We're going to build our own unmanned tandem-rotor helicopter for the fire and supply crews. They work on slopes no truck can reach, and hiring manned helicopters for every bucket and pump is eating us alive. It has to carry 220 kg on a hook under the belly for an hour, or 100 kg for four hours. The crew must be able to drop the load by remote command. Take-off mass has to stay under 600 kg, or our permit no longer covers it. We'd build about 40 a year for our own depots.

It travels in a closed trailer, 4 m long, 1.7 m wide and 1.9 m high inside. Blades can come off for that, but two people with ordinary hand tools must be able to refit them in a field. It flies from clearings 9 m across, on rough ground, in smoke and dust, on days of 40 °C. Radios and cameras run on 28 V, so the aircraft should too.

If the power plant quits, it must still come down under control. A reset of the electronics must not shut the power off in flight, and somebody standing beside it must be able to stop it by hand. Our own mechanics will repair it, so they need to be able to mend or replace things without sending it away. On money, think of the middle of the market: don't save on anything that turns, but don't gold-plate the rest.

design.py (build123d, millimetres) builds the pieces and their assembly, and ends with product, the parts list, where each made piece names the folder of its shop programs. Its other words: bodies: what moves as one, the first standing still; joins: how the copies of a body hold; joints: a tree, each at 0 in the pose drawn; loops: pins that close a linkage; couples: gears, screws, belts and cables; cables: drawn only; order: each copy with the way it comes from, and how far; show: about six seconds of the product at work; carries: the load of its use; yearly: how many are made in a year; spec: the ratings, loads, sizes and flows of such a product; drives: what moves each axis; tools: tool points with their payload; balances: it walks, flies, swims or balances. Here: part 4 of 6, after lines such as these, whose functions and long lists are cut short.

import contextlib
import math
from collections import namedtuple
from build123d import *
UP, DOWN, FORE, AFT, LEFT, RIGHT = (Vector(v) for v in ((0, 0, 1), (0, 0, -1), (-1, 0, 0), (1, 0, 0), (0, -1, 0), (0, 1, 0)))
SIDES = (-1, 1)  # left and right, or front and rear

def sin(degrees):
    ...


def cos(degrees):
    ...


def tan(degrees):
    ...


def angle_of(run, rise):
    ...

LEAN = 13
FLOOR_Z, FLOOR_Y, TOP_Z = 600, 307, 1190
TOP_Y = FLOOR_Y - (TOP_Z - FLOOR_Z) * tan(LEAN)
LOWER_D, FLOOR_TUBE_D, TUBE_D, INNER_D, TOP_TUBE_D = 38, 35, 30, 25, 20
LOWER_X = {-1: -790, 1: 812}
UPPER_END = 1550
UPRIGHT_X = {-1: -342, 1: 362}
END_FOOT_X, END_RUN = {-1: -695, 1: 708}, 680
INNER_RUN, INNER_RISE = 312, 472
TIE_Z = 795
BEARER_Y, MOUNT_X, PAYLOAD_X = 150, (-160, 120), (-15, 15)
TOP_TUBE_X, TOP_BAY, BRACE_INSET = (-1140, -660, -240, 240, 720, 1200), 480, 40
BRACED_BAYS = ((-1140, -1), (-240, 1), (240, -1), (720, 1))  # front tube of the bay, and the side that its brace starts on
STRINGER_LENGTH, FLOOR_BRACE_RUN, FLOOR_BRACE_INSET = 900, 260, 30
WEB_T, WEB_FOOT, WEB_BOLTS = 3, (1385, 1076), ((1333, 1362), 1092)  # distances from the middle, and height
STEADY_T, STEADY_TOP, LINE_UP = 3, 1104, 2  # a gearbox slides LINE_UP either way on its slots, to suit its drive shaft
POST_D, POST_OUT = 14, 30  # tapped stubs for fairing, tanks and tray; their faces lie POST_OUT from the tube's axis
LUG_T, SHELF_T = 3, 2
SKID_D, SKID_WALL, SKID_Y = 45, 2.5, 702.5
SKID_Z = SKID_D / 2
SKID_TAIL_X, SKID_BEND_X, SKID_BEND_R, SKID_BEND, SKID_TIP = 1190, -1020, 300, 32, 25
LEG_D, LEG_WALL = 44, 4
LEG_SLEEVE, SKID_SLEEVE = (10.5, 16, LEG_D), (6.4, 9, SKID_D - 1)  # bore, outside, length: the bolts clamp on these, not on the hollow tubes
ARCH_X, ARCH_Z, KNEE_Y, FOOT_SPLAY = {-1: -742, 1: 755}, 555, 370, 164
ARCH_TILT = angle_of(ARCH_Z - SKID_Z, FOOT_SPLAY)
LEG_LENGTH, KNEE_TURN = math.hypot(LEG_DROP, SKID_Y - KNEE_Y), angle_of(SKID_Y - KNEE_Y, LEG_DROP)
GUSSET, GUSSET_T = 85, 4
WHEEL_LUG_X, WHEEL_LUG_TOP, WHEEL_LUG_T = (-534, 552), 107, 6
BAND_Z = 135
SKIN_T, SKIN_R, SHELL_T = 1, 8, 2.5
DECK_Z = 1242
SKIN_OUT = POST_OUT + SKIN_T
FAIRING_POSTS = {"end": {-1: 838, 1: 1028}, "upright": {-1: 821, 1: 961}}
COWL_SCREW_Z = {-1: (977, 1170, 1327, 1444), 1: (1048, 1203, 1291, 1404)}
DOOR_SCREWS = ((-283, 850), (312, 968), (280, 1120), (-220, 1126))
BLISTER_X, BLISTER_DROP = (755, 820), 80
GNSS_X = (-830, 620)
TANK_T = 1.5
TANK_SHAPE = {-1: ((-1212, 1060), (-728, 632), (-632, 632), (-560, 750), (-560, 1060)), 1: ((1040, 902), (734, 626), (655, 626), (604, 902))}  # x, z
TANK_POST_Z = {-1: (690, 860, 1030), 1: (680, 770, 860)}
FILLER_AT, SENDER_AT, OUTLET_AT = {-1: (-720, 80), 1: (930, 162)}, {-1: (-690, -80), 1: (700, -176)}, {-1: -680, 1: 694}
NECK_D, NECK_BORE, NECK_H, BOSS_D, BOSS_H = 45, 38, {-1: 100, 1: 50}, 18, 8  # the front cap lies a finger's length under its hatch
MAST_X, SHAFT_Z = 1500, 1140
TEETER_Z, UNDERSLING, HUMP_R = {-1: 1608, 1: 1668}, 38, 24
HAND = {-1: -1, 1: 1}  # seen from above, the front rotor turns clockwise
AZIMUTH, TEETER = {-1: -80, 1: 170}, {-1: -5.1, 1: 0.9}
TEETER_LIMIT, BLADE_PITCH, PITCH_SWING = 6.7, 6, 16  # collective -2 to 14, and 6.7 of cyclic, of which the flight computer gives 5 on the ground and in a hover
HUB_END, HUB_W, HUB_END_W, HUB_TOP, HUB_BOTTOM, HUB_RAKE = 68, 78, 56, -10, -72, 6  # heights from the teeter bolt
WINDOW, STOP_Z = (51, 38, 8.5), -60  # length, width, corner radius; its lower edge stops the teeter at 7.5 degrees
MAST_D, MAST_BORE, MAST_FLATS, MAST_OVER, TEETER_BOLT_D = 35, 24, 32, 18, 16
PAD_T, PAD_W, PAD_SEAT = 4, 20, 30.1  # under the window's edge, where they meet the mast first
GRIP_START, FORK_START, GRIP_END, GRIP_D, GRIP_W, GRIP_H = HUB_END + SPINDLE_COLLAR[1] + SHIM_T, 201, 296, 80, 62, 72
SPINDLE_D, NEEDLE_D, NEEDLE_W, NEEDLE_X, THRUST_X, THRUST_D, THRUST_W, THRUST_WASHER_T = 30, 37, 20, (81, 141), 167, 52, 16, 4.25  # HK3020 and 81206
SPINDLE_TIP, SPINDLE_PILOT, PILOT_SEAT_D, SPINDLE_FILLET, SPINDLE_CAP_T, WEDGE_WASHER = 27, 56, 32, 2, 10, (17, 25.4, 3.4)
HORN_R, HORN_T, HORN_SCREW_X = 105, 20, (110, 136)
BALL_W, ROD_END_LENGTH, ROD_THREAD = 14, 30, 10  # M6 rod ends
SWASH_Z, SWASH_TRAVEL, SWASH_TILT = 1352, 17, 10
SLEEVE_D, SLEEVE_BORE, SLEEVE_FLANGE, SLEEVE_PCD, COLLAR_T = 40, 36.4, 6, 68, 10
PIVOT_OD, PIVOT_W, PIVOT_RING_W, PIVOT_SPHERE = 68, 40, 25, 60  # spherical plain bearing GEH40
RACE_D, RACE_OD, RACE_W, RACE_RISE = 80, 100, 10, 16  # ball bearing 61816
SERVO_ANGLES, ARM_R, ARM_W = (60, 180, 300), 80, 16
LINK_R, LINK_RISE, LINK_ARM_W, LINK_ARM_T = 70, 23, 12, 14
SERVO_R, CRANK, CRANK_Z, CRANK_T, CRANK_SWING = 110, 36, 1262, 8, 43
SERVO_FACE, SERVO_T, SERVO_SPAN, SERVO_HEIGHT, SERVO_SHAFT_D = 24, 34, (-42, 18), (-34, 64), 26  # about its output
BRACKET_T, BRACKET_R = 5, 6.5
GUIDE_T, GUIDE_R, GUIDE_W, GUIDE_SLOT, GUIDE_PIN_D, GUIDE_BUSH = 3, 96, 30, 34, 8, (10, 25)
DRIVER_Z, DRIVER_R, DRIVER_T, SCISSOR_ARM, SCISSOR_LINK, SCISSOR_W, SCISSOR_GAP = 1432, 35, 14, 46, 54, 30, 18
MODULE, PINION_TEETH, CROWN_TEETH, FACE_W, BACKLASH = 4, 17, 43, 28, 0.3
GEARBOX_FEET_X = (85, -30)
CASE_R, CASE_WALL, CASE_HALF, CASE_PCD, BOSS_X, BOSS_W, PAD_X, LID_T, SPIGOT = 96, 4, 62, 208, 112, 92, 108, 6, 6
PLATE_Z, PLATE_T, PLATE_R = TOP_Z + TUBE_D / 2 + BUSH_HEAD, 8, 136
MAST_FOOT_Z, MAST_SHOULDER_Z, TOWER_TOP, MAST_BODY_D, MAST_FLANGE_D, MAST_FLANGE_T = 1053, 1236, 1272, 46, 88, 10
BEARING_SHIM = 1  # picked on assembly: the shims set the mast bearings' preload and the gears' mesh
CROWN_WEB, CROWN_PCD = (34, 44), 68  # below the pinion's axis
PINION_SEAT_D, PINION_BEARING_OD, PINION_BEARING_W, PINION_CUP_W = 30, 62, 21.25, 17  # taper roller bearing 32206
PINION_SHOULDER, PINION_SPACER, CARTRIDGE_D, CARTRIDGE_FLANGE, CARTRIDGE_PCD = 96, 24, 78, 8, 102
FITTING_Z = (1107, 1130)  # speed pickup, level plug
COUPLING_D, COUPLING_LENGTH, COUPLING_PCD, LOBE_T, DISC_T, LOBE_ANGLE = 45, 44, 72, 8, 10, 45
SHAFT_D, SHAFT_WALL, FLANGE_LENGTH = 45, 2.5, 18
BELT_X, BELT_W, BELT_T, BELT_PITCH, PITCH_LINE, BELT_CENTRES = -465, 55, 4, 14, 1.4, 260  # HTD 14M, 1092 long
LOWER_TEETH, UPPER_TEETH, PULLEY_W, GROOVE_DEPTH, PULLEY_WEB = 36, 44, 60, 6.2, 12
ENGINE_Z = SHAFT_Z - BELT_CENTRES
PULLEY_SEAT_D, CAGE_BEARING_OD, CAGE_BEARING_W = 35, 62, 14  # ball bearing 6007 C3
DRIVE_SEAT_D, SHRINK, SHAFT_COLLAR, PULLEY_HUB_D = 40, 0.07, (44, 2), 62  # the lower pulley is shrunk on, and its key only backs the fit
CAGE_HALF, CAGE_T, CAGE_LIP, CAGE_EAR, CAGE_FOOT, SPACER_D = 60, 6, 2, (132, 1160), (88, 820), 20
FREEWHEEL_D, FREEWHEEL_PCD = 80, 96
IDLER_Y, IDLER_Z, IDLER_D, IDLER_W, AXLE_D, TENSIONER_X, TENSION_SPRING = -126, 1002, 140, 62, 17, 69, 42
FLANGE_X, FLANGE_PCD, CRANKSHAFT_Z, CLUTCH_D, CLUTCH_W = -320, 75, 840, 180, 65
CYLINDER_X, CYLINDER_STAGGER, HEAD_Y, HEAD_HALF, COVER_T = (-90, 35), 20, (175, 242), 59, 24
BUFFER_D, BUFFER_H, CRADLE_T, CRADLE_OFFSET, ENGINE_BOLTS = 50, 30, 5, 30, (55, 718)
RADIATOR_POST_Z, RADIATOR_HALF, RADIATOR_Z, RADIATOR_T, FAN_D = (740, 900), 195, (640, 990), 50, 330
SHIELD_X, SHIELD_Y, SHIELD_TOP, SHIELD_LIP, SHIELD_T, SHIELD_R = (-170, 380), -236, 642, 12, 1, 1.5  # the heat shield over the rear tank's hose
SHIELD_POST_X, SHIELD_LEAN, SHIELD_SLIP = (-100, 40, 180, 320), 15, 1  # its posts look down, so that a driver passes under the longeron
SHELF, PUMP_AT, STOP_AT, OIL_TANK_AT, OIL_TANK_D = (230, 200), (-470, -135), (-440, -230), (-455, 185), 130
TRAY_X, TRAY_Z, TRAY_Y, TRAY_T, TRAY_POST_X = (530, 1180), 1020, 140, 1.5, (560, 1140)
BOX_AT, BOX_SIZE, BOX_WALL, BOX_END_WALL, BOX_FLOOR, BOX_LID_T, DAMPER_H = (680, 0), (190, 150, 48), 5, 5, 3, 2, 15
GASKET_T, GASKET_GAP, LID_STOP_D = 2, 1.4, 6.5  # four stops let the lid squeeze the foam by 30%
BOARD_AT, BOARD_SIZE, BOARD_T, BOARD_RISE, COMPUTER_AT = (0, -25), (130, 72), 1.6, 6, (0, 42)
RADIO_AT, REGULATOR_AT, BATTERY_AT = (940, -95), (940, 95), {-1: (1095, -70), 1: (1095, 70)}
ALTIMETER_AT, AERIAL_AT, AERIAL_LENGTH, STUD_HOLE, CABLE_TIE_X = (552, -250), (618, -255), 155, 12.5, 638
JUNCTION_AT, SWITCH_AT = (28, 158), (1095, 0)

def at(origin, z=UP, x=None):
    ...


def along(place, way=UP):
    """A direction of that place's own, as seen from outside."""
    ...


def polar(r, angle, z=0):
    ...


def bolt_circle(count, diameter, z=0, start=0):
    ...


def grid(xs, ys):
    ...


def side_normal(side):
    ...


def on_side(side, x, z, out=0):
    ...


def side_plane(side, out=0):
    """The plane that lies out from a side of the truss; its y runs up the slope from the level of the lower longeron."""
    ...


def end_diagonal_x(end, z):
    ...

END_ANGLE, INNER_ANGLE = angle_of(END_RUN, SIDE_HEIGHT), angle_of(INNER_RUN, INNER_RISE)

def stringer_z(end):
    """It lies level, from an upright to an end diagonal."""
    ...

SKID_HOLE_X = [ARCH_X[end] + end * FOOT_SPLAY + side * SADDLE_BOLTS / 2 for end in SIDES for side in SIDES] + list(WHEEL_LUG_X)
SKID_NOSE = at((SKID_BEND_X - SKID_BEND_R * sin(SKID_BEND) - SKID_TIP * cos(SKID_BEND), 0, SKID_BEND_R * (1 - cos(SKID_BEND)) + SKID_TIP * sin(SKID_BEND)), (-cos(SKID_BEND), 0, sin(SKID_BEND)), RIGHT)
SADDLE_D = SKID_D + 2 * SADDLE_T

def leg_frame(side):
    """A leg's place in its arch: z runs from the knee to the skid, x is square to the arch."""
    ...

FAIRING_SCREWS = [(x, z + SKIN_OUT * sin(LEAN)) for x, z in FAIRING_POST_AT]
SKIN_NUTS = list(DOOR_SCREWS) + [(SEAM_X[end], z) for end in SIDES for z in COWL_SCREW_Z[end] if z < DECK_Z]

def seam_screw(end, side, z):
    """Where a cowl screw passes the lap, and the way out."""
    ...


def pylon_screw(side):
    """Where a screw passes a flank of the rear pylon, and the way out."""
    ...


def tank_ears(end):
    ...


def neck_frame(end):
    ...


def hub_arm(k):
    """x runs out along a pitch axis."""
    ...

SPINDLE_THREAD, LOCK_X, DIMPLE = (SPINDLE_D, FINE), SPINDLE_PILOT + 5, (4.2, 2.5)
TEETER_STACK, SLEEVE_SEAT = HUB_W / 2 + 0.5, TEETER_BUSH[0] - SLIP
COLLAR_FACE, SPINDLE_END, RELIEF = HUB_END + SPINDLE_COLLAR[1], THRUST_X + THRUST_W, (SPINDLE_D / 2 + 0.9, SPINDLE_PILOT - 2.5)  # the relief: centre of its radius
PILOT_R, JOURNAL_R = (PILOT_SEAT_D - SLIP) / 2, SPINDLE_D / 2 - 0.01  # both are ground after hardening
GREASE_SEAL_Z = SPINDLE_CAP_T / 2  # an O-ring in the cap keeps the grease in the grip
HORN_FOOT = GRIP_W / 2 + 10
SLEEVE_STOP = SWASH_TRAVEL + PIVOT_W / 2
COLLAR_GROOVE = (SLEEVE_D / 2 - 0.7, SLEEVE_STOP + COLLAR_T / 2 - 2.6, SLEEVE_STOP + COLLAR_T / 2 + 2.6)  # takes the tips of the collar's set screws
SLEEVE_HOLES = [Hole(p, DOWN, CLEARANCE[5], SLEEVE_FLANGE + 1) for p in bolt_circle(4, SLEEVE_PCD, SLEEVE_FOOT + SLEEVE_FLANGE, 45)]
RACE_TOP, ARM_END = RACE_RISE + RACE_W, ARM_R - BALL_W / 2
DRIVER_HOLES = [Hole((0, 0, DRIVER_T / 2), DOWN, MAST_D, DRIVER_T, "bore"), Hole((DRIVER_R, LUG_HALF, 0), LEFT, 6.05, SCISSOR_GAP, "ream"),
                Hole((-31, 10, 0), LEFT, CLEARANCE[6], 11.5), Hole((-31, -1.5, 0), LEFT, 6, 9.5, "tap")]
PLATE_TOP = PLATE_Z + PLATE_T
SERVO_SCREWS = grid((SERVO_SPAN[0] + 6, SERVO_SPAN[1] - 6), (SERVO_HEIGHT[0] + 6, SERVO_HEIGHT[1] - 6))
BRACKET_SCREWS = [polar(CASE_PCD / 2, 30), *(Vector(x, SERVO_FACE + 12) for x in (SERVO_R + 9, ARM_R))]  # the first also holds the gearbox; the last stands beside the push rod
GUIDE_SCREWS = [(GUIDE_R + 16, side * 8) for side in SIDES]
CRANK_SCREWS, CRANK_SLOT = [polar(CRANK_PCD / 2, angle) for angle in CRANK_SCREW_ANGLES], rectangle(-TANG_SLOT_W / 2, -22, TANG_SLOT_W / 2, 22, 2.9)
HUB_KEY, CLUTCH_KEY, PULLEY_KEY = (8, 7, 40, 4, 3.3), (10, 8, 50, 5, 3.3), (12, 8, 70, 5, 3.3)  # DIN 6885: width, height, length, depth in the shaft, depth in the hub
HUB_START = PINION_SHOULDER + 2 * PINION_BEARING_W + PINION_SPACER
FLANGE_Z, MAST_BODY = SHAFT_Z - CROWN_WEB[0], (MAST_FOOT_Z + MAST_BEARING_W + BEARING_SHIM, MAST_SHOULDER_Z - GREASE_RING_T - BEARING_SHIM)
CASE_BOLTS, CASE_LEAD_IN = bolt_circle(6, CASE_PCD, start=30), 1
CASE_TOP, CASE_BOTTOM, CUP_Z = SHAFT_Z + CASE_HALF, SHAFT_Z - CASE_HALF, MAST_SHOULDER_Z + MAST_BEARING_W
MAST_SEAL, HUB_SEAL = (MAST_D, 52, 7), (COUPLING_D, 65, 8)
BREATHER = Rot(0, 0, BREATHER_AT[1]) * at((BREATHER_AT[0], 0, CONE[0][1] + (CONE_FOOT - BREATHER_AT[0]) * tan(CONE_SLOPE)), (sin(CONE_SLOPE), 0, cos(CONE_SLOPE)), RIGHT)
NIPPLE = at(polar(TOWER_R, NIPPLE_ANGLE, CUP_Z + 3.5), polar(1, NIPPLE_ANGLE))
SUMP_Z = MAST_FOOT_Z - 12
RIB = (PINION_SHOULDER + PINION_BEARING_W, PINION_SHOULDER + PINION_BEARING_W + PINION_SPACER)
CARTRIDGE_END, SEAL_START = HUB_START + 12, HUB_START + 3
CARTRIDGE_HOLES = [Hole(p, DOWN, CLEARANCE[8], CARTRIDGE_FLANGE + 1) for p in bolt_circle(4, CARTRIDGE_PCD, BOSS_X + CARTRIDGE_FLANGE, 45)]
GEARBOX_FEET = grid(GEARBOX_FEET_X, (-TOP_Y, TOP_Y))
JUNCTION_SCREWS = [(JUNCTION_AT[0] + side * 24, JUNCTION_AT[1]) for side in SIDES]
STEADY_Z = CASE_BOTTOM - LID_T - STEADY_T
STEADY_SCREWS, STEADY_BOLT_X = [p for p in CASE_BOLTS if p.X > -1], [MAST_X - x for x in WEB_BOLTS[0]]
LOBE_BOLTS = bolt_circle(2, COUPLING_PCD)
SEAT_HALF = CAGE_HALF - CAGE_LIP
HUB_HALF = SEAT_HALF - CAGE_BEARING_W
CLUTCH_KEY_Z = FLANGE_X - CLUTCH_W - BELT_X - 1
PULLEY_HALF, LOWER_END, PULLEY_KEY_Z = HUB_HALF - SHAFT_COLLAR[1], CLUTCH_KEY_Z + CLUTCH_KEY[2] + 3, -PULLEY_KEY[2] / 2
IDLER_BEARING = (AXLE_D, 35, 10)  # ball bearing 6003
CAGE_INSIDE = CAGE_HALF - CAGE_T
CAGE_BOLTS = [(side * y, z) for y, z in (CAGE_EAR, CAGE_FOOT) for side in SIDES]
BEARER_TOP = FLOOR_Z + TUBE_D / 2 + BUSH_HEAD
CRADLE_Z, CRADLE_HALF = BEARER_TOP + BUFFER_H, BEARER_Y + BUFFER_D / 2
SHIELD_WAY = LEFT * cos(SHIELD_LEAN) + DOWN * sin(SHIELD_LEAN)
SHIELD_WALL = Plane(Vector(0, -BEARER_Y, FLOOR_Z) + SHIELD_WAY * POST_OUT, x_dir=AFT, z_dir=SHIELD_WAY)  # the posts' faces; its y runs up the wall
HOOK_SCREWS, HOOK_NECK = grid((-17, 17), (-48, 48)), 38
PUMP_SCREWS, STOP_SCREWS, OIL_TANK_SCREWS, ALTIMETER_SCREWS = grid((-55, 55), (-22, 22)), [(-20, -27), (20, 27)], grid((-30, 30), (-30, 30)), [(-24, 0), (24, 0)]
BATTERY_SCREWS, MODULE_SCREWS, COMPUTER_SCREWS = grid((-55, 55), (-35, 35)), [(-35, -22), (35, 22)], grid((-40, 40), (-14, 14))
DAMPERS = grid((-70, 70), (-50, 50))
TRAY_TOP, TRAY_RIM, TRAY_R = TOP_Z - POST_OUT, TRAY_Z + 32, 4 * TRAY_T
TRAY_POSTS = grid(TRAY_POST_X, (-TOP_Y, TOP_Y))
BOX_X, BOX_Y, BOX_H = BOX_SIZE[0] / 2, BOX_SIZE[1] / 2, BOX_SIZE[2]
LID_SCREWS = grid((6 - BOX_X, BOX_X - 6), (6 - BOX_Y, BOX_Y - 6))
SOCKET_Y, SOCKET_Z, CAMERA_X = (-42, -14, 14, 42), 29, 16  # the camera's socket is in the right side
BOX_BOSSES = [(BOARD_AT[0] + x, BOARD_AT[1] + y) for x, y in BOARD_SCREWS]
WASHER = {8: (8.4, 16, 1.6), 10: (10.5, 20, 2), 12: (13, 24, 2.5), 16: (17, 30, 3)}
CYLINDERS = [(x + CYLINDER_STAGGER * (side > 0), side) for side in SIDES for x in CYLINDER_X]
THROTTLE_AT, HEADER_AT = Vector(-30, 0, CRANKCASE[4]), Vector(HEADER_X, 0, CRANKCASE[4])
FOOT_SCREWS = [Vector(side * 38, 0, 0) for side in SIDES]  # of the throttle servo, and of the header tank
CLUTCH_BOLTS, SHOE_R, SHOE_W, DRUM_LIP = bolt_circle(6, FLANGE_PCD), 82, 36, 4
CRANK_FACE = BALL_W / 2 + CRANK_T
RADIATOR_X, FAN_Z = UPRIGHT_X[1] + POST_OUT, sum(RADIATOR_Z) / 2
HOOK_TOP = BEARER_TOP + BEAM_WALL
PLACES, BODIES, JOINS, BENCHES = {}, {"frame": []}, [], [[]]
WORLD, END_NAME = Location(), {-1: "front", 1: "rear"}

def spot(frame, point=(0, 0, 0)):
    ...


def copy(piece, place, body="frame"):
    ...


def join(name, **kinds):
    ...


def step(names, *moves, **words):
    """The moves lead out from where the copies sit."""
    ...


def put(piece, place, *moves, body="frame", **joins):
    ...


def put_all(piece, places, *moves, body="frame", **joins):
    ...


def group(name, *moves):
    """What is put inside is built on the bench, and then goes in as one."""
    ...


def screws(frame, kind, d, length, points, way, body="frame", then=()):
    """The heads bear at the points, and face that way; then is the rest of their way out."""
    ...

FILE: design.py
def nuts(frame, d, points, way, body="frame", kind="Lock nut"):
    return put_all(f"{kind} M{d}", [frame * at(p, way) for p in points], along(frame, way) * (2 * d + 4), body=body)


def bolts(frame, kind, d, length, points, way, grip, body="frame", then=()):
    screws(frame, kind, d, length, points, way, body, then)
    nuts(frame, d, [Vector(p) - way * grip for p in points], -way, body)


def bearing(name, place, outer_body, inner_body, *moves):
    return step([copy(name + " outer", place, outer_body), copy(name + " inner", place, inner_body)], *moves)


def strut_at(start, end, met):
    way = (end - start).normalized()
    return at(start, way, met - way * met.dot(way))


def slope(side):
    return Vector(0, -side * sin(LEAN), cos(LEAN))


def truss_side(side):
    """One side of the truss, TIG welded flat in a jig."""
    out, up = side_normal(side), slope(side)
    lower = put("Lower longeron", at(on_side(side, LOWER_X[-1], FLOOR_Z), AFT))
    uprights, diagonals, posts = {}, {}, {}
    for end in SIDES:
        top = on_side(side, UPRIGHT_X[end], FLOOR_Z) + up * INNER_RISE
        inner = put("Inner diagonal", strut_at(on_side(side, UPRIGHT_X[end] + end * INNER_RUN, FLOOR_Z), top, FORE * end), up * 60, weld=lower)
        uprights[end] = put("Upright", strut_at(on_side(side, UPRIGHT_X[end], FLOOR_Z), on_side(side, UPRIGHT_X[end], TOP_Z), FORE * side), FORE * (end * 40), up * 700, weld=[lower, inner])
        diagonals[end] = put("End diagonal", strut_at(on_side(side, END_FOOT_X[end], FLOOR_Z), on_side(side, end_diagonal_x(end, TOP_Z), TOP_Z), AFT * end), up * 60, weld=lower)
        start = on_side(side, UPRIGHT_X[end], stringer_z(end))
        put("Stringer", strut_at(start, start + AFT * (end * STRINGER_LENGTH), up), up * 150, weld=[uprights[end], diagonals[end]])
    upper = put("Upper longeron", at(on_side(side, -UPPER_END, TOP_Z), AFT, UP), up * 60, weld=[*uprights.values(), *diagonals.values()])
    for end in SIDES:
        put(END_NAME[end].capitalize() + " web", side_plane(side).location * Pos(0, 0, -WEB_T / 2), out * 30, weld=[upper, diagonals[end]])
        way = AFT * (end * cos(END_ANGLE)) + up * sin(END_ANGLE)
        posts[end] = [put("Post", at(on_side(side, end_diagonal_x(end, z), z), out, way), out * 30, weld=diagonals[end]) for z in [FAIRING_POSTS["end"][end]]]
        put("Post", at(on_side(side, UPRIGHT_X[end], FAIRING_POSTS["upright"][end]), out, up), out * 30, weld=uprights[end])
        put_all("Post", [at(on_side(side, end_diagonal_x(end, z), z), -out, way) for z in TANK_POST_Z[end]], out * -30, weld=diagonals[end])
    put_all("Post", [at(on_side(side, UPRIGHT_X[1], z), AFT, up) for z in RADIATOR_POST_Z], AFT * 20, out * 60, weld=uprights[1])
    put_all("Post", [at(on_side(side, x, TOP_Z), DOWN, AFT) for x in TRAY_POST_X], DOWN * 20, out * 60, weld=upper)
    put_all("Truss bush", [Pos(end * (MAST_X - x), side * TOP_Y, TOP_Z + TUBE_D / 2) for end in SIDES for x in GEARBOX_FEET_X], UP * 45, weld=upper)
    hang = Vector(0, side * (CAGE_EAR[0] - TOP_Y), CAGE_EAR[1] - TOP_Z).normalized()
    put_all("Cage lug", [at(on_side(side, BELT_X + k * CAGE_HALF, TOP_Z), AFT * k, (AFT * k).cross(hang)) for k in SIDES], hang * 60, weld=upper)
    put_all("Gear lug", [at(on_side(side, ARCH_X[end] + k * LEG_D / 2, FLOOR_Z), AFT * k, RIGHT * k) for end in SIDES for k in SIDES], DOWN * 40, weld=lower)
    return lower, upper, uprights[1]


def build_truss():
    left = truss_side(-1)
    stations = [*UPRIGHT_X.values(), *[x + 3 * end for end, x in ARCH_X.items()]]
    floor = put_all("Floor tube", [strut_at(Vector(x, -FLOOR_Y, FLOOR_Z), Vector(x, FLOOR_Y, FLOOR_Z), AFT) for x in stations], RIGHT * 60, weld=left[0])
    tie = put("Tie tube", strut_at(on_side(-1, UPRIGHT_X[1], TIE_Z), on_side(1, UPRIGHT_X[1], TIE_Z), slope(-1)), RIGHT * 60, weld=left[2])
    top = put_all("Top tube", [strut_at(Vector(x, -TOP_Y, TOP_Z), Vector(x, TOP_Y, TOP_Z), AFT) for x in TOP_TUBE_X], RIGHT * 60, weld=left[1])
    top += put_all("Top brace", [strut_at(Vector(x + BRACE_INSET, side * TOP_Y, TOP_Z), Vector(x + TOP_BAY - BRACE_INSET, -side * TOP_Y, TOP_Z), AFT) for x, side in BRACED_BAYS], RIGHT * 12, UP * 60, weld=left[1])
    braces = []
    for side in SIDES:
        bearer = put("Bearer", strut_at(Vector(UPRIGHT_X[-1], side * BEARER_Y, FLOOR_Z), Vector(UPRIGHT_X[1], side * BEARER_Y, FLOOR_Z), RIGHT), RIGHT * 520, weld=floor[:2])
        put_all("Truss bush", [Pos(x, side * BEARER_Y, FLOOR_Z + TUBE_D / 2) for x in MOUNT_X + PAYLOAD_X], UP * 45, weld=bearer)
        if braces:
            join(bearer, weld=braces)
        else:
            starts = {end: Vector(UPRIGHT_X[end] - end * FLOOR_BRACE_INSET, -BEARER_Y, FLOOR_Z) for end in SIDES}
            braces = put_all("Floor brace", [strut_at(p, p + (-end * FLOOR_BRACE_RUN, 2 * BEARER_Y, 0), FORE * end) for end, p in starts.items()], RIGHT * 12, UP * 60, weld=bearer)
    with group("right side", RIGHT * 80):
        right = truss_side(1)
    join(right[0], weld=floor)
    join(right[1], weld=top)
    join(right[2], weld=tie)
    put("Pump shelf", Pos(0, 0, FLOOR_Z + SHELF_T) * Rot(180, 0, 0), DOWN * 60, weld=[left[0], floor[0]])
    put("Oil shelf", Pos(0, 0, FLOOR_Z), DOWN * 60, weld=[right[0], floor[0]])
    put("Aerial tab", Pos(0, 0, FLOOR_Z), DOWN * 60, weld=left[0])
    put_all("Post", [at((x, -BEARER_Y, FLOOR_Z), SHIELD_WAY, AFT) for x in SHIELD_POST_X], SHIELD_WAY * 20, DOWN * 60, weld="Bearer-1")
    for end in SIDES:
        for side, lower in zip(SIDES, (left[0], right[0])):
            put("Tube plug", at((LOWER_X[end], side * FLOOR_Y, FLOOR_Z), AFT * end), AFT * (end * 25), press=lower)


def build_landing_gear():
    for end in SIDES:
        arch = Pos(ARCH_X[end], 0, ARCH_Z) * Rot(0, 0, 90 + 90 * end) * Rot(0, ARCH_TILT, 0)
        with group(END_NAME[end] + " arch", DOWN * 80):
            cross = put("Cross tube", arch)
            for side, piece in zip(SIDES, ("Left leg", "Right leg")):
                leg_name = put(piece, arch * leg_frame(side), along(arch * leg_frame(side)) * 50, weld=cross)
                corner = arch * at((0, side * (KNEE_Y - LEG_D / 2 * tan(KNEE_TURN / 2)), -LEG_D / 2), AFT * side, RIGHT * side) * Pos(0, 0, -GUSSET_T / 2)
                put("Gusset", corner, along(corner, polar(60, -90 - KNEE_TURN / 2)), weld=[cross, leg_name])
                put("Leg saddle", Pos(ARCH_X[end] + end * FOOT_SPLAY, -end * side * SKID_Y, SKID_Z), DOWN * 60, weld=leg_name)
                if end < 0:
                    band = copy("Leg band", arch * leg_frame(side) * Pos(0, 0, LEG_LENGTH * (ARCH_Z - BAND_Z) / (ARCH_Z - SKID_Z) - 10))
                    join(band, glue=leg_name)
                    step([band], in_place="wound")
            put_all("Leg sleeve", [at((ARCH_X[end] - LEG_D / 2, side * FLOOR_Y, ARCH_Z), AFT) for side in SIDES], AFT * 50, glue=cross)
        bolts(WORLD, "Hex bolt", 10, 65, [(ARCH_X[end] + end * (LEG_D / 2 + LUG_T), side * FLOOR_Y, ARCH_Z) for side in SIDES], AFT * end, LEG_D + 2 * LUG_T)
    for side in SIDES:
        line = Pos(0, side * SKID_Y, SKID_Z)
        with group(("left", "right")[side > 0] + " skid", DOWN * 120):
            skid = put("Skid", line)
            put_all("Skid sleeve", [line * at((x, -SKID_SLEEVE[2] / 2, 0), RIGHT) for x in SKID_HOLE_X], RIGHT * 50, glue=skid)
            put("Skid nose", line * SKID_NOSE, along(SKID_NOSE) * 35, glue=skid)
            put("Skid tail", line * at((SKID_TAIL_X, 0, 0), AFT, RIGHT), AFT * 35, glue=skid)
            for x in WHEEL_LUG_X:
                with group(f"wheel lug {len(PLACES.get('Wheel lug', [])) + 1}", UP * 60):
                    seat = put("Lug saddle", line * Pos(x, 0, 0))
                    put("Wheel lug", line * at((x - WHEEL_LUG_T / 2, 0, 0), AFT, RIGHT), UP * 30, weld=seat)
        bolts(line, "Cap screw", 6, 60, [(x, side * SADDLE_D / 2, 0) for x in SKID_HOLE_X], RIGHT * side, SADDLE_D)


def rubber_mount(name, places, move):
    for place in places:
        step([copy(f"{name} {part}", place) for part in ("foot", "rubber", "top")], move)


def screwed_unit(piece, centre, z, sheet, d, points, *moves):
    """A unit on a sheet whose top lies at z, held by screws from below."""
    name = put(piece, Pos(*centre, z), *moves)
    screws(Pos(*centre, z - sheet), "Cap screw", d, 10, points, DOWN)
    return name


BOX = Pos(*BOX_AT, TRAY_Z + TRAY_T + DAMPER_H)
SOCKETS = {end: [BOX * at((end * BOX_X, y, SOCKET_Z), AFT * end) for y in SOCKET_Y] for end in SIDES}

def build_tray():
    """With its plugs pulled and the tail cowl off, it slides out over the rear tank, and the box opens for the fuses."""
    floor = TRAY_Z + TRAY_T
    with group("tray", DOWN * 100, AFT * 1200):
        put("Tray", WORLD)
        put("Master switch", Pos(*SWITCH_AT, floor), UP * 25)
        nuts(WORLD, 12, [(*SWITCH_AT, TRAY_Z)], DOWN, kind="Thin nut")
        rubber_mount("Damper", [Pos(BOX_AT[0] + x, BOX_AT[1] + y, floor) for x, y in DAMPERS], UP * 15)
        nuts(Pos(*BOX_AT, TRAY_Z), 4, DAMPERS, DOWN)
        with group("avionics", UP * 130):
            put("Avionics box", BOX)
            put("Flight computer", BOX * Pos(*COMPUTER_AT, BOX_FLOOR), UP * BOX_H)
            screws(BOX * Pos(*COMPUTER_AT), "Sealing screw", 4, 10, COMPUTER_SCREWS, DOWN)
            put("Power board", BOX * Pos(*BOARD_AT, BOX_FLOOR + BOARD_RISE), UP * BOX_H)
            screws(BOX * Pos(0, 0, BOX_FLOOR + BOARD_RISE + BOARD_T), "Cap screw", 3, 6, BOX_BOSSES, UP)
            for end in SIDES:
                put_all("Socket", SOCKETS[end], AFT * (end * 12))
            camera = BOX * at((CAMERA_X, BOX_Y, SOCKET_Z), RIGHT)
            put("Socket", camera, RIGHT * 12)  # free for a camera
            put("Socket cap", camera, RIGHT * 15)
        screws(BOX * Pos(0, 0, BOX_FLOOR), "Sealing screw", 4, 6, DAMPERS, UP)
        put("Box gasket", BOX * Pos(0, 0, BOX_H), UP * 80)
        put("Box lid", BOX * Pos(0, 0, BOX_H + GASKET_GAP), UP * 80)
        screws(BOX * Pos(0, 0, BOX_H + GASKET_GAP + BOX_LID_T), "Cap screw", 4, 12, LID_SCREWS, UP)
        for piece, centre, points in (("Radio", RADIO_AT, MODULE_SCREWS), ("Regulator", REGULATOR_AT, MODULE_SCREWS), ("Starter battery", BATTERY_AT[-1], BATTERY_SCREWS), ("Backup battery", BATTERY_AT[1], BATTERY_SCREWS)):
            screwed_unit(piece, centre, floor, TRAY_T, 5, points, UP * 150)
    screws(Pos(0, 0, TRAY_TOP - TRAY_T), "Button screw", 6, 12, TRAY_POSTS, DOWN)
    for end in SIDES:
        for y, place in sorted(zip(SOCKET_Y, SOCKETS[end]), key=lambda socket: abs(socket[0])):  # by hand, from under the fairing's edge
            aside = RIGHT * math.copysign(1, y)
            put("Loom plug", place, AFT * (end * 60), aside * (TRAY_Y + 25 - abs(y)), DOWN * 120, aside * 200)


def build_floor_units():
    shelf_top = FLOOR_Z + SHELF_T
    screwed_unit("Altimeter", ALTIMETER_AT, shelf_top, SHELF_T, 4, ALTIMETER_SCREWS, UP * 25, LEFT * 150)
    put("Whip aerial", at((*AERIAL_AT, FLOOR_Z), DOWN), DOWN * 20)
    nuts(WORLD, 12, [(*AERIAL_AT, shelf_top)], UP, kind="Thin nut")
    tie = copy("Cable tie", at((CABLE_TIE_X, -FLOOR_Y, FLOOR_Z), AFT, RIGHT))
    join(tie, tie="Lower longeron-1")
    step([tie], in_place="tied")
    screwed_unit("Oil tank", OIL_TANK_AT, shelf_top, SHELF_T, 5, OIL_TANK_SCREWS, UP * 20, LEFT * OIL_TANK_AT[1], UP * 650)
    screwed_unit("Pump unit", PUMP_AT, shelf_top, SHELF_T, 5, PUMP_SCREWS, UP * 20, RIGHT * -PUMP_AT[1], UP * 650)
    step([copy(piece, Pos(*STOP_AT, shelf_top)) for piece in ("Stop box", "Stop button")], UP * 20, LEFT * 150)
    screws(Pos(*STOP_AT, FLOOR_Z), "Cap screw", 4, 10, STOP_SCREWS, DOWN)
    with group("payload beam", UP * 55, LEFT * 520):
        put("Payload beam", Pos(0, 0, BEARER_TOP))
        step([copy("Release hook", Pos(0, 0, HOOK_TOP)), copy("Hook jaw", Pos(0, 0, HOOK_TOP), "hook jaw")], UP * 90)
        screws(Pos(0, 0, BEARER_TOP), "Cap screw", 5, 12, HOOK_SCREWS, DOWN)
    screws(Pos(0, 0, HOOK_TOP), "Cap screw", 10, 25, grid(PAYLOAD_X, (-BEARER_Y, BEARER_Y)), UP)


def tank_outlet(end):
    return at((OUTLET_AT[end], 0, TANK_SHAPE[end][1][1]), DOWN, FORE * end)


def build_tanks():
    for end in SIDES:
        title, top = END_NAME[end].capitalize(), TANK_SHAPE[end][0][1]
        outlet = tank_outlet(end)
        with group(END_NAME[end] + " tank", AFT * (end * 1100)):
            pan = put(title + " tank pan", WORLD)
            put("Tank boss", outlet, DOWN * 10, weld=pan)
            lid = put(title + " tank lid", Pos(0, 0, top - TANK_T), RIGHT * 520, weld=pan)
            for side in SIDES:
                face = side_plane(side, -POST_OUT).location
                wall = put(title + " tank side", face * Pos(0, 0, -TANK_T * (side < 0)), side_normal(side) * 20, weld=[pan, lid])
                if end > 0:
                    put("Tank band", face * Pos(0, 0, -TANK_T * (side > 0)), side_normal(side) * 20, weld=wall)
            put(title + " filler neck", neck_frame(end), UP * 10, weld=lid)
            put("Tank boss", Pos(*SENDER_AT[end], top), UP * 10, weld=lid)
            put(title + " level sender", Pos(*SENDER_AT[end], top + BOSS_H), UP * 430)
        put("Fuel cap", neck_frame(end) * Pos(0, 0, NECK_H[end]), along(neck_frame(end)) * 15)
        put("Banjo", outlet * Pos(0, 0, BOSS_H), DOWN * 15)
        for side in SIDES:
            screws(WORLD, "Button screw", 6, 12, [on_side(side, x, z, -POST_OUT) - side_normal(side) * TANK_T for x, z in tank_ears(end)], -side_normal(side))


CAGE = at((BELT_X, 0, 0), AFT, RIGHT)
LOWER_AXIS, UPPER_AXIS, IDLER_AXIS = CAGE * Pos(0, ENGINE_Z), CAGE * Pos(0, SHAFT_Z) * Rot(0, 0, LOBE_ANGLE), CAGE * Pos(IDLER_Y, IDLER_Z)
CAGE_HUBS = {-1: UPPER_AXIS * Rot(180, 0, 0) * Pos(0, 0, SEAT_HALF), 1: UPPER_AXIS * Pos(0, 0, SEAT_HALF)}


def fit_key(axis, d, key, z0, body):
    put(f"Key {key[0]}x{key[1]}x{key[2]}", axis * at((d / 2 - key[3], 0, z0), AFT, UP), along(axis, AFT) * (key[3] + 0.3), along(axis) * (key[2] + 160), body=body)


def fit_coupling_hub(place):
    out = along(place)
    fit_key(place, PINION_SEAT_D, HUB_KEY, 1, "shafts")
    put("Coupling hub", place, out * (COUPLING_LENGTH + 3), body="shafts")
    put("End washer", place * Pos(0, 0, COUPLING_LENGTH), out * 10, body="shafts")
    screws(place, "Hex bolt", 10, 25, [(0, 0, COUPLING_LENGTH + 3)], UP, "shafts")


def cage_plate(end):
    """Gives the inner rings of its two bearings."""
    plate_name = put("Cage plate", CAGE * Rot(0, 90 + 90 * end, 0) * Pos(0, 0, -CAGE_HALF))
    races = [bearing("Cage bearing", axis * Pos(0, 0, HUB_HALF if end > 0 else -SEAT_HALF), "frame", body, FORE * (end * 20)) for axis, body in ((LOWER_AXIS, "lower shaft"), (UPPER_AXIS, "shafts"))]
    join(plate_name, press=[outer for outer, _ in races])
    return [inner for _, inner in races]


def build_belt_drive():
    """The belt is changed at the engine's overhaul: with the engine out and the disc packs unbolted, the cage comes out through the left side as one."""
    with group("belt cage", DOWN * 80, AFT * -BELT_X, LEFT * 520):
        front = cage_plate(-1)
        with group("lower shaft", AFT * 70):
            lower = put("Lower shaft", LOWER_AXIS, body="lower shaft")
            fit_key(LOWER_AXIS, DRIVE_SEAT_D, PULLEY_KEY, PULLEY_KEY_Z, "lower shaft")
            put("Lower pulley", LOWER_AXIS, AFT * 185, body="lower shaft", press=lower)
        upper = put("Upper shaft", UPPER_AXIS, AFT * 70, body="shafts")
        fit_key(UPPER_AXIS, DRIVE_SEAT_D, PULLEY_KEY, PULLEY_KEY_Z, "shafts")
        with group("upper pulley", AFT * 185):
            put("Upper pulley", UPPER_AXIS, body="upper pulley")
            # The freewheel's hub overruns the pulley, so that the rotors stay linked in autorotation
            step([copy("Freewheel", UPPER_AXIS, "upper pulley"), copy("Freewheel hub", UPPER_AXIS, "shafts")], AFT * 80)
            screws(UPPER_AXIS, "Cap screw", 8, 20, bolt_circle(6, FREEWHEEL_PCD, PULLEY_WEB / 2 + 8), UP, "upper pulley")
        put("Belt", CAGE, AFT * 170)
        put_all("Cage spacer", [CAGE * Pos(*p) for p in CAGE_BOLTS[2:]], AFT * 20)
        screws(CAGE * Pos(0, 0, -CAGE_HALF), "Hex bolt", 10, 25, CAGE_BOLTS[2:], DOWN)
        with group("rear cage plate", AFT * 100):
            rear = cage_plate(1)
        for shaft, *rings in zip((lower, upper), front, rear):
            join(shaft, press=rings)
        screws(CAGE * Pos(0, 0, CAGE_HALF), "Hex bolt", 10, 25, CAGE_BOLTS[2:], UP)
        fit_key(LOWER_AXIS, PULLEY_SEAT_D, CLUTCH_KEY, CLUTCH_KEY_Z, "lower shaft")
        for place in CAGE_HUBS.values():
            fit_coupling_hub(place)
        with group("idler", LEFT * 170):
            roller = put("Idler", IDLER_AXIS, body="idler")
            for end in SIDES:
                outer, _ = bearing("Idler bearing", IDLER_AXIS * Pos(0, 0, end * (IDLER_W - IDLER_BEARING[2]) / 2 - IDLER_BEARING[2] / 2), "idler", "frame", AFT * (end * 15))
                join(outer, press=roller)
        put_all("Idler sleeve", [IDLER_AXIS * Pos(0, 0, z) for z in (-CAGE_INSIDE, IDLER_W / 2)], LEFT * 100)
        put("Idler axle", IDLER_AXIS, FORE * 170)
        put("Tension anchor", CAGE * Pos(0, IDLER_Z), FORE * 170)
        seats, washer = [IDLER_AXIS * at((-AXLE_D / 2, 0, side * TENSIONER_X), FORE) for side in SIDES], WASHER[8][2]
        for piece, height in (("Washer M8", 0), ("Tension spring", washer), ("Washer M8", washer + TENSION_SPRING)):
            put_all(piece, [seat * Pos(0, 0, height) for seat in seats], LEFT * 50)
        screws(WORLD, "Hex bolt", 8, 200, [spot(seat, (0, 0, TENSION_SPRING + 2 * washer)) for seat in seats], LEFT)
    put_all("Cage spacer", [CAGE * Pos(*p) for p in CAGE_BOLTS[:2]], UP * 90)
    for end in SIDES:
        screws(CAGE * Pos(0, 0, end * (CAGE_HALF + LUG_T)), "Hex bolt", 10, 30, CAGE_BOLTS[:2], UP * end)


OUTPUT = at((FLANGE_X, 0, ENGINE_Z), FORE, RIGHT)


def build_engine():
    mounts = grid(MOUNT_X, (-BEARER_Y, BEARER_Y))
    rubber_mount("Engine mount", [Pos(*p, BEARER_TOP) for p in mounts], UP * 32)
    with group("engine", AFT * 65, LEFT * 760):
        step([copy(piece, WORLD) for piece in ("Engine", "Exhaust", "Intake")] + [copy("Engine flange", OUTPUT, "engine output")])
        for side in SIDES:
            covers = [at((x, side * HEAD_Y[1], CRANKSHAFT_Z), RIGHT * side, AFT) for x, bank in CYLINDERS if bank == side]
            put_all("Rocker cover", covers, RIGHT * (side * 30))
            screws(WORLD, "Cap screw", 6, 30, [spot(cover, (0, 0, COVER_T - 6)) for cover in covers], RIGHT * side)
        step([copy("Throttle servo", Pos(THROTTLE_AT)), copy("Throttle drum", Pos(THROTTLE_AT), "throttle drum")], UP * 130)
        screws(Pos(THROTTLE_AT + UP * 4), "Cap screw", 5, 12, FOOT_SCREWS, UP)
        put("Header tank", Pos(HEADER_AT), UP * 130)
        screws(Pos(HEADER_AT + UP * 4), "Cap screw", 5, 12, FOOT_SCREWS, UP)
        # The clutch is open at idle, and its shoes grip the drum above that
        step([copy("Clutch", OUTPUT, "engine output"), copy("Clutch drum", OUTPUT, "lower shaft")], FORE * 20)
        screws(OUTPUT, "Cap screw", 8, 20, [p + UP * 10 for p in CLUTCH_BOLTS], UP, "engine output")
        for x, end in zip(MOUNT_X, SIDES):
            cradle = Pos(x, 0, CRADLE_Z) * Rot(0, 0, 90 + 90 * end)
            put("Cradle", cradle, DOWN * 100)
            screws(cradle, "Hex bolt", 10, 25, [(CRADLE_OFFSET - CRADLE_T, side * ENGINE_BOLTS[0], ENGINE_BOLTS[1] - CRADLE_Z) for side in SIDES], FORE, then=[DOWN * 40, LEFT * 320])
    screws(Pos(0, 0, CRADLE_Z + CRADLE_T), "Hex bolt", 10, 14, mounts, UP)
    step([copy("Radiator", WORLD), copy("Fan", at((RADIATOR_X + RADIATOR_T, 0, FAN_Z), AFT), "fan")], DOWN * 440)
    screws(WORLD, "Button screw", 6, 12, [on_side(side, RADIATOR_X + 3, z) for z in RADIATOR_POST_Z for side in SIDES], AFT)
    put("Heat shield", WORLD, SHIELD_WAY * 5, FORE * 50, DOWN * 90)
    screws(SHIELD_WALL.location, "Button screw", 6, 12, [(x, 0, SHIELD_T) for x in SHIELD_POST_X], UP)


def station(end):
    """The two gearboxes are alike; the rear one is turned half round, and so reverses its rotor."""
    return Pos(end * MAST_X, 0, 0) * Rot(0, 0, 90 + 90 * end)


def rotor(end):
    return Pos(end * MAST_X, 0, 0) * Rot(0, 0, AZIMUTH[end])


def pinion_axis(end):
    tooth = 360 / PINION_TEETH
    mesh = (AZIMUTH[end] - 90 - 90 * end) * CROWN_TEETH / PINION_TEETH + tooth / 2
    return station(end) * at((0, 0, SHAFT_Z), AFT, DOWN) * Rot(0, 0, mesh + tooth * round((LOBE_ANGLE - mesh) / tooth))


def hub_frame(end):
    return rotor(end) * Pos(0, 0, TEETER_Z[end]) * Rot(0, -TEETER[end], 0)


def blade_frame(end, k):
    """The clockwise rotor takes the same pieces, turned over."""
    return hub_frame(end) * hub_arm(k) * Rot(90 + HAND[end] * (BLADE_PITCH - 90), 0, 0)


def servo_frame(end, angle):
    return station(end) * Rot(0, 0, angle) * Pos(SERVO_R, 0, CRANK_Z)


def ring_ball(end, angle):
    """The ball on an arm of the turning ring; its z points away from the arm."""
    return rotor(end) * Rot(0, 0, angle) * at((LINK_R, 0, SWASH_Z + LINK_RISE), LEFT)


def link_balls(end, k):
    return ring_ball(end, 180 * k + 90 * HAND[end]), blade_frame(end, k) * at((0, HORN_R, 0), FORE)


def rod_balls(end, angle):
    return servo_frame(end, angle) * at((-CRANK, 0, 0), LEFT), station(end) * Rot(0, 0, angle) * at((ARM_R, 0, SWASH_Z), AFT)


SCISSOR_PIVOT, SCISSOR_FOOT = Vector(DRIVER_R, 0, DRIVER_Z), Vector(LINK_R, 0, SWASH_Z + LINK_RISE)
SCISSOR_SPAN = (SCISSOR_FOOT - SCISSOR_PIVOT).length
SCISSOR_RISE = angle_of(LINK_R - DRIVER_R, SCISSOR_FOOT.Z - DRIVER_Z) + math.degrees(math.acos((SCISSOR_ARM**2 + SCISSOR_SPAN**2 - SCISSOR_LINK**2) / (2 * SCISSOR_ARM * SCISSOR_SPAN)))
SCISSOR_KNEE = SCISSOR_PIVOT + Vector(cos(SCISSOR_RISE), 0, sin(SCISSOR_RISE)) * SCISSOR_ARM


def fit_rod_end(ball, toward, body, ball_body, left_hand=False):
    """A lock nut and a rod end on the thread that comes from the point toward."""
    way = (ball.position - toward).normalized()
    eye = at(ball.position, way, along(ball).cross(way))
    nut, rod_end = ("Left-hand nut", "Left-hand rod end") if left_hand else ("Thin nut", "Rod end")
    nuts(eye, 6, [(0, 0, -ROD_END_LENGTH - 3)], UP, body, nut)
    step([copy(rod_end, eye, body), copy(rod_end + " ball", ball, ball_body)], way * 16)


def ball_screw(ball, body, *then):
    screws(ball, "Cap screw", 6, 25, [(0, 0, BALL_W / 2)], UP, body, then)


def fit_push_rod(name, piece, offset, balls, bodies, move, turnbuckle=False):
    with group(name, move):
        start, end = (ball.position for ball in balls)
        put(piece, at((start + end) / 2, end - start) * Pos(0, 0, offset), body=name)
        for ball, other, body, left_hand in zip(balls, (end, start), bodies, (False, turnbuckle)):
            fit_rod_end(ball, other, name, body, left_hand)


def build_gearbox(end):
    name, frame, axis = END_NAME[end], station(end), pinion_axis(end)
    turning, inboard = name + " mast", along(frame, AFT)
    sump = put("Sump cover", frame)
    put("Case O-ring", frame * Pos(0, 0, CASE_BOTTOM + SPIGOT / 2), UP * 20)
    with group(turning, UP * 50):
        shaft = put(name.capitalize() + " mast", rotor(end), body=turning)
        put("Mast plug", rotor(end) * at((0, 0, MAST_FOOT_Z), DOWN), DOWN * 15, body=turning, glue=shaft)
        put("Mast insert", rotor(end) * Pos(0, 0, TEETER_Z[end]), UP * (2 * MAST_OVER + 5), body=turning, glue=shaft)
        put("Crown wheel", rotor(end) * at((0, 0, SHAFT_Z), DOWN, AFT), DOWN * 75, body=turning)
        screws(rotor(end), "Cap screw", 8, 20, bolt_circle(8, CROWN_PCD, SHAFT_Z - CROWN_WEB[1]), DOWN, turning)
        for z, way, travel in ((MAST_BODY[0], DOWN, 25), (MAST_BODY[1], UP, 470)):
            put("Mast shim", rotor(end) * at((0, 0, z), way), way * travel, body=turning)
        put("Grease ring", rotor(end) * Pos(0, 0, MAST_SHOULDER_Z), UP * 470, body=turning)
        races = [bearing("Mast bearing", rotor(end) * at((0, 0, z), way), "frame", turning, way * -travel) for z, way, travel in ((MAST_FOOT_Z, UP, 25), (CUP_Z, DOWN, 470))]
    put("Gear case", frame * Pos(0, 0, SHAFT_Z), UP * 630)
    screws(frame * Pos(0, 0, CASE_BOTTOM - LID_T), "Cap screw", 6, 20, [p for p in CASE_BOLTS if p not in STEADY_SCREWS], DOWN)
    put("Steady", frame, DOWN * 80)
    screws(frame * Pos(0, 0, STEADY_Z), "Cap screw", 6, 25, STEADY_SCREWS, DOWN)
    with group(name + " tower", UP * 510):
        tower = put("Tower", frame)
        put("Case O-ring", frame * Pos(0, 0, CASE_TOP - SPIGOT / 2), DOWN * 20)
        put("Mast seal", frame * at((0, 0, TOWER_TOP - 10 + MAST_SEAL[2]), DOWN), UP * 15, press=tower)
        put("Breather", frame * BREATHER, along(frame * BREATHER) * 15)
        put("Grease nipple", frame * NIPPLE, along(frame * NIPPLE) * 10)
    for (outer, inner), seat in zip(races, (sump, tower)):
        join(outer, press=seat)
        join(inner, press=shaft)
    with group(name + " pinion", inboard * 70):
        pinion = put("Pinion", axis, body="shafts")
        put("Pinion shim", axis * Pos(0, 0, PINION_SHOULDER - BEARING_SHIM), inboard * 115, body="shafts")
        races = [bearing("Pinion bearing", axis * at((0, 0, RIB[0]), DOWN), "frame", "shafts", inboard * 115)]
        put("Bearing spacer", axis * Pos(0, 0, RIB[0]), inboard * 95, body="shafts")
        housing = frame * at((0, 0, SHAFT_Z), AFT, DOWN)
        cartridge = put("Pinion cartridge", housing, inboard * 115)
        put("Cartridge O-ring", housing * Pos(0, 0, BOSS_X - 5), inboard * -55)
        races.append(bearing("Pinion bearing", axis * Pos(0, 0, RIB[1]), "frame", "shafts", inboard * 70))
        put("Hub seal", axis * at((0, 0, SEAL_START + HUB_SEAL[2]), DOWN), inboard * 50, press=cartridge)
        fit_coupling_hub(axis * Pos(0, 0, HUB_START))
    for outer, inner in races:
        join(outer, press=cartridge)
        join(inner, press=pinion)
    for hole in CARTRIDGE_HOLES:
        screws(housing, "Cap screw", 8, 20, [hole.at], UP, then=[along(housing, (hole.at.X, hole.at.Y, 0)) * 3])
    for piece, z in zip(("Speed pickup", "Level plug"), FITTING_Z):
        put(piece, frame * at((-PAD_X, 0, z), FORE), inboard * -25)
    put("Drain plug", frame * at((0, 0, SUMP_Z), DOWN), DOWN * 15)
    put("Mounting plate", frame * Pos(0, 0, PLATE_Z), UP * 490)
    screws(frame * Pos(0, 0, PLATE_TOP), "Cap screw", 6, 25, CASE_BOLTS[::2], UP)


def build_swashplate(end):
    name, frame = END_NAME[end], station(end)
    slider, fixed, turning, shaft = (f"{name} {part}" for part in ("slider", "fixed ring", "turning ring", "mast"))
    centre, lift = frame * Pos(0, 0, SWASH_Z), UP * (TEETER_Z[end] + MAST_OVER - TOWER_TOP + 10)
    put("Sleeve", centre, lift)
    screws(centre, "Cap screw", 5, 12, [hole.at for hole in SLEEVE_HOLES], UP)
    for k, angle in enumerate(SERVO_ANGLES, 1):
        foot, servo, crank = frame * Rot(0, 0, angle) * Pos(0, 0, PLATE_TOP), servo_frame(end, angle), f"{name} crank {k}"
        put("Servo bracket", foot, UP * 120)
        for length, p in zip((30, 12, 12), BRACKET_SCREWS):
            screws(foot, "Cap screw", 6, length, [p + UP * BRACKET_T], UP)
        step([copy("Servo", servo), copy("Servo output", servo * at((0, CRANK_FACE, 0), LEFT, AFT), crank)], along(servo, RIGHT) * 14, along(servo, AFT) * 90)
        screws(servo, "Button screw", 5, 12, [(dx, SERVO_FACE - BRACKET_T, dz) for dx, dz in SERVO_SCREWS], LEFT)
        arm = servo * at((0, CRANK_FACE, 0), LEFT, AFT)
        put("Servo crank", arm, along(arm) * 15, body=crank)
        screws(arm, "Cap screw", 4, 16, [p + UP * CRANK_T for p in CRANK_SCREWS], UP, crank)
    put("Junction", frame * Pos(*JUNCTION_AT, PLATE_TOP), UP * 30)
    screws(frame * Pos(0, 0, PLATE_TOP + 4), "Cap screw", 4, 12, JUNCTION_SCREWS, UP)
    with group(name + " swashplate", lift):
        lower = put("Fixed ring", centre, body=fixed)
        outer, _ = bearing("Pivot", centre, fixed, slider, UP * 60)
        join(outer, press=lower)
        put("Pivot circlip", centre * Pos(0, 0, PIVOT_RING_W / 2), UP * 25, body=fixed)
        with group(turning, UP * 30):
            upper = put("Turning ring", rotor(end) * Pos(0, 0, SWASH_Z), body=turning)
            outer, inner = bearing("Swash bearing", centre * Pos(0, 0, RACE_RISE), turning, fixed, DOWN * 22)
            put("Ring circlip", centre * Pos(0, 0, RACE_RISE - 3), DOWN * 12, body=turning)
        join(outer, press=upper)
        join(inner, press=lower)
        put("Race circlip", centre * Pos(0, 0, RACE_TOP), UP * 15, body=fixed)
    put("Stop collar", centre * Pos(0, 0, SLEEVE_STOP), lift)
    for side in SIDES:
        screws(centre, "Set screw", 5, 6, [(side * (COLLAR_GROOVE[0] + 6), 0, SLEEVE_STOP + COLLAR_T / 2)], AFT * side)
    put("Guide", frame * Pos(0, 0, PLATE_TOP), along(frame, AFT) * 60)
    screws(frame * Pos(0, 0, PLATE_TOP + GUIDE_T), "Cap screw", 6, 10, GUIDE_SCREWS, UP)
    put("Guide bush", centre * at((ARM_END + 2, 0, 0), AFT), along(frame, AFT) * 45, body=name + " guide bush")
    put("Guide pin", centre * at((ARM_END, 0, 0), AFT), along(frame, AFT) * 45, body=fixed)
    for k, angle in enumerate(SERVO_ANGLES, 1):
        balls, bodies = rod_balls(end, angle), (f"{name} crank {k}", fixed)
        fit_push_rod(f"{name} rod {k}", "Push rod", 25, balls, bodies, (along(balls[0]) + along(balls[1])) * 40)
        for ball, body in zip(balls, bodies):
            ball_screw(ball, body)
    spin, arm_body, link_body = rotor(end), name + " scissor arm", name + " scissor link"
    driver = put("Driver", spin * Pos(0, 0, DRIVER_Z), lift, body=shaft, clamp=f"{name.capitalize()} mast-1")
    screws(spin * Pos(0, 0, DRIVER_Z), "Cap screw", 6, 20, [DRIVER_HOLES[2].at], RIGHT, shaft)
    arm = spin * at(SCISSOR_PIVOT, RIGHT.cross(SCISSOR_PIVOT - SCISSOR_KNEE), SCISSOR_KNEE - SCISSOR_PIVOT)
    with group(link_body, along(spin, LEFT) * 40):
        put("Scissor link", spin * at(SCISSOR_KNEE, SCISSOR_FOOT - SCISSOR_KNEE, RIGHT.cross(SCISSOR_FOOT - SCISSOR_KNEE)), body=link_body)
        fit_rod_end(ring_ball(end, 0), spot(spin, SCISSOR_KNEE), link_body, turning)
    ball_screw(ring_ball(end, 0), turning)
    put("Scissor arm", arm, along(arm) * 40, body=arm_body)
    pins = [(x, -SCISSOR_W / 2, 0) for x in (0, SCISSOR_ARM)]
    put_all("Scissor pin", [arm * at(p, RIGHT) for p in pins], along(arm, RIGHT) * 45, body=arm_body)
    nuts(arm, 5, pins, LEFT, arm_body)


def screw_disc_pack(pack):
    past_shaft = along(pack, RIGHT)
    screws(pack * Pos(0, 0, DISC_T), "Cap screw", 8, 20, LOBE_BOLTS, UP, "shafts", [past_shaft * math.copysign(60, past_shaft.Z), UP * 300])

def build_rotor_drive(end):
    hubs = (CAGE_HUBS[end], pinion_axis(end) * Pos(0, 0, HUB_START))
    packs = [hub * Pos(0, 0, COUPLING_LENGTH) for hub in hubs]
    flanges = [pack * Pos(0, 0, DISC_T) * Rot(0, 0, 90) for pack in packs]
    with group(END_NAME[end] + " shaft", AFT * (end * (MAST_X - end * BELT_X))):
        tube_name = put(END_NAME[end].capitalize() + " shaft", flanges[0] * Pos(0, 0, FLANGE_LENGTH + 12), body="shafts")
        for flange in flanges:
            put("Shaft flange", flange, along(flange) * -25, body="shafts", weld=tube_name)
        for pack, flange in zip(packs, flanges):
            put("Disc pack", pack, along(pack) * -15, body="shafts")
            bolts(flange, "Cap screw", 8, 30, [p + UP * LOBE_T for p in LOBE_BOLTS], UP, LOBE_T + DISC_T, "shafts", [along(flange, RIGHT) * 80])
    screw_disc_pack(packs[0])
    with group(END_NAME[end] + " gearbox", AFT * (end * 280)):
        build_gearbox(end)
        build_swashplate(end)
    screw_disc_pack(packs[1])
    # The shaft has now set the gearbox's place on its slots, and the disc packs are left flat
    put_all("Washer M10", [station(end) * Pos(*p, PLATE_TOP) for p in GEARBOX_FEET], UP * 10)
    screws(station(end) * Pos(0, 0, PLATE_TOP + WASHER[10][2]), "Cap screw", 10, 25, GEARBOX_FEET, UP)
    for side in SIDES:
        seats = [on_side(side, end * x, WEB_BOLTS[1]) + side_normal(side) * (WEB_T / 2) for x in WEB_BOLTS[0]]
        bolts(WORLD, "Cap screw", 8, 20, seats, side_normal(side), WEB_T + STEADY_T)


def build_fairing():
    with group("fairing", UP * 1000):
        skin = put("Centre fairing", WORLD)
        for side in SIDES:
            out = side_normal(side)
            put_all("Clinch nut", [at(on_side(side, x, z, SKIN_OUT) - out * SKIN_T, -out) for x, z in SKIN_NUTS], out * -10, press=skin)
            put("Blister", at(on_side(side, sum(BLISTER_X) / 2, DECK_Z - SKIN_R - 2, SKIN_OUT), out, FORE * side), out * 20, glue=skin)
        put("Scoop", WORLD, UP * 20, glue=skin)
        for end in SIDES:
            shell = put(END_NAME[end].capitalize() + " pylon", WORLD, UP * 20, glue=skin)
            for side in SIDES:
                seats = [seam_screw(end, side, z) for z in COWL_SCREW_Z[end][2:]]
                put_all("Anchor nut", [at(p - way * SHELL_T, -way) for p, way in seats], seats[0][1] * -10, glue=shell)
                if end > 0:
                    p, way = pylon_screw(side)
                    put("Anchor nut", at(p - way * SHELL_T, -way), way * -10, glue=shell)
                    screws(WORLD, "Button screw", 5, 8, [p], way)
        put_all("Satellite aerial", [Pos(x, 0, DECK_Z) for x in GNSS_X], UP * 20)
        nuts(Pos(0, 0, DECK_Z - SKIN_T), 12, [(x, 0) for x in GNSS_X], DOWN, kind="Thin nut")
        put("Hatch plug", Pos(*FILLER_AT[-1], DECK_Z), UP * 15, snap=skin)
    for side, piece in zip(SIDES, ("Left door", "Right door")):
        out = side_normal(side)
        screws(WORLD, "Button screw", 6, 12, [on_side(side, x, z, SKIN_OUT) for x, z in FAIRING_SCREWS], out)
        put(piece, at(on_side(side, 0, FLOOR_Z, SKIN_OUT), out, FORE * side), out * 30)
        screws(WORLD, "Button screw", 5, 8, [on_side(side, x, z, SKIN_OUT) + out * SHELL_T for x, z in DOOR_SCREWS], out)


def build_cowls():
    for end, piece in zip(SIDES, ("Nose cowl", "Tail cowl")):
        put(piece, WORLD, AFT * (end * 280))
        for side in SIDES:
            for heights, length in ((COWL_SCREW_Z[end][:2], 8), (COWL_SCREW_Z[end][2:], 12)):
                seats = [seam_screw(end, side, z) for z in heights]
                screws(WORLD, "Button screw", 5, length, [p + way * SHELL_T for p, way in seats], seats[0][1])


def build_head(end):
    name, hub = END_NAME[end], hub_frame(end)
    body, shaft, across = name + " hub", name + " mast", along(hub, RIGHT)
    for k in range(2):
        balls = link_balls(end, k)
        fit_push_rod(f"{name} link {k + 1}", name.capitalize() + " link", 0, balls, (name + " turning ring", f"{name} blade {k + 1}"), UP * 300, turnbuckle=True)
        ball_screw(balls[0], name + " turning ring", UP * 400)
    with group(name + " head", along(hub) * 110):
        core = put("Hub", hub, body=body)
        for side in SIDES:
            put("Teeter bush", hub * at((0, side * WINDOW[1] / 2, 0), LEFT * side, FORE * side), across * (-side * 22), along(hub) * 50, body=body, press=core)
            put("Teeter pad", hub * at((side * PAD_SEAT, 0, 0), FORE * side, UP), along(hub, FORE * side), along(hub) * -25, body=body, glue=core)
        for side in SIDES:
            put("Teeter sleeve", hub * at((0, 0, 0), RIGHT * side), across * (-side * 24), along(hub) * 50, body=shaft)
        for k in range(2):
            span, blade = blade_frame(end, k), f"{name} blade {k + 1}"
            line, out = hub * hub_arm(k) * at((0, 0, 0), AFT, RIGHT), along(span, AFT)
            put("Spindle", line, out * (HUB_END - SPINDLE_TIP + 5), body=body)
            screws(line, "Dog screw", 6, 12, [(0, PILOT_R - DIMPLE[1] + 12, LOCK_X)], RIGHT, body)
            put("Grip shim", line * Pos(0, 0, COLLAR_FACE), out * 110, body=body)
            with group(blade + " grip", out * 110):
                grip = put("Grip", span, body=blade)
                for x in NEEDLE_X[::-1]:
                    put("Needle bearing", line * Pos(0, 0, x), out * (GRIP_START - x - NEEDLE_W - 5), body=blade, press=grip)
                put("Pitch horn", span, along(span, RIGHT) * 20, body=blade)
                screws(span, "Cap screw", 8, 20, [(x, HORN_FOOT, 0) for x in HORN_SCREW_X], RIGHT, blade)
            step([copy("Thrust race", line * Pos(0, 0, THRUST_X), blade), copy("Thrust washer", line * Pos(0, 0, SPINDLE_END - THRUST_WASHER_T), body)], out * 135)
            with group(blade + " cap", out * 120):
                put("Spindle cap", line * Pos(0, 0, SPINDLE_END), body=body)
                put("Spindle O-ring", line * Pos(0, 0, SPINDLE_END + GREASE_SEAL_Z), out * 12, body=body)
            put("Wedge washer", line * Pos(0, 0, SPINDLE_END + SPINDLE_CAP_T), out * 110, body=body)
            screws(line, "Spindle bolt", 16, 40, [(0, 0, SPINDLE_END + SPINDLE_CAP_T + WEDGE_WASHER[2])], UP, body, [out * 100])
    put("Teeter bolt", hub * at((0, 0, 0), RIGHT), across * 100, body=shaft)
    for side in SIDES:
        put("Washer M12", hub * at((0, side * TEETER_STACK, 0), RIGHT * side), across * (side * 25), body=shaft)
        nuts(hub, 12, [(0, side * (TEETER_STACK + WASHER[12][2]), 0)], RIGHT * side, shaft)
    for k in range(2):
        ball_screw(link_balls(end, k)[1], f"{name} blade {k + 1}")


def blade_bolts(span, d, length, stations, way, stack, body):
    """A washer under each nut keeps it off the end of the plain shank."""
    screws(span, "Blade bolt", d, length, [Vector(x, 0, 0) + way * (stack / 2) for x in stations], way, body)
    seats = [Vector(x, 0, 0) - way * (stack / 2) for x in stations]
    put_all(f"Washer M{d}", [span * at(p, -way) for p in seats], along(span, -way) * (length - stack + 3), body=body)
    nuts(span, d, [p - way * WASHER[d][2] for p in seats], -way, body)
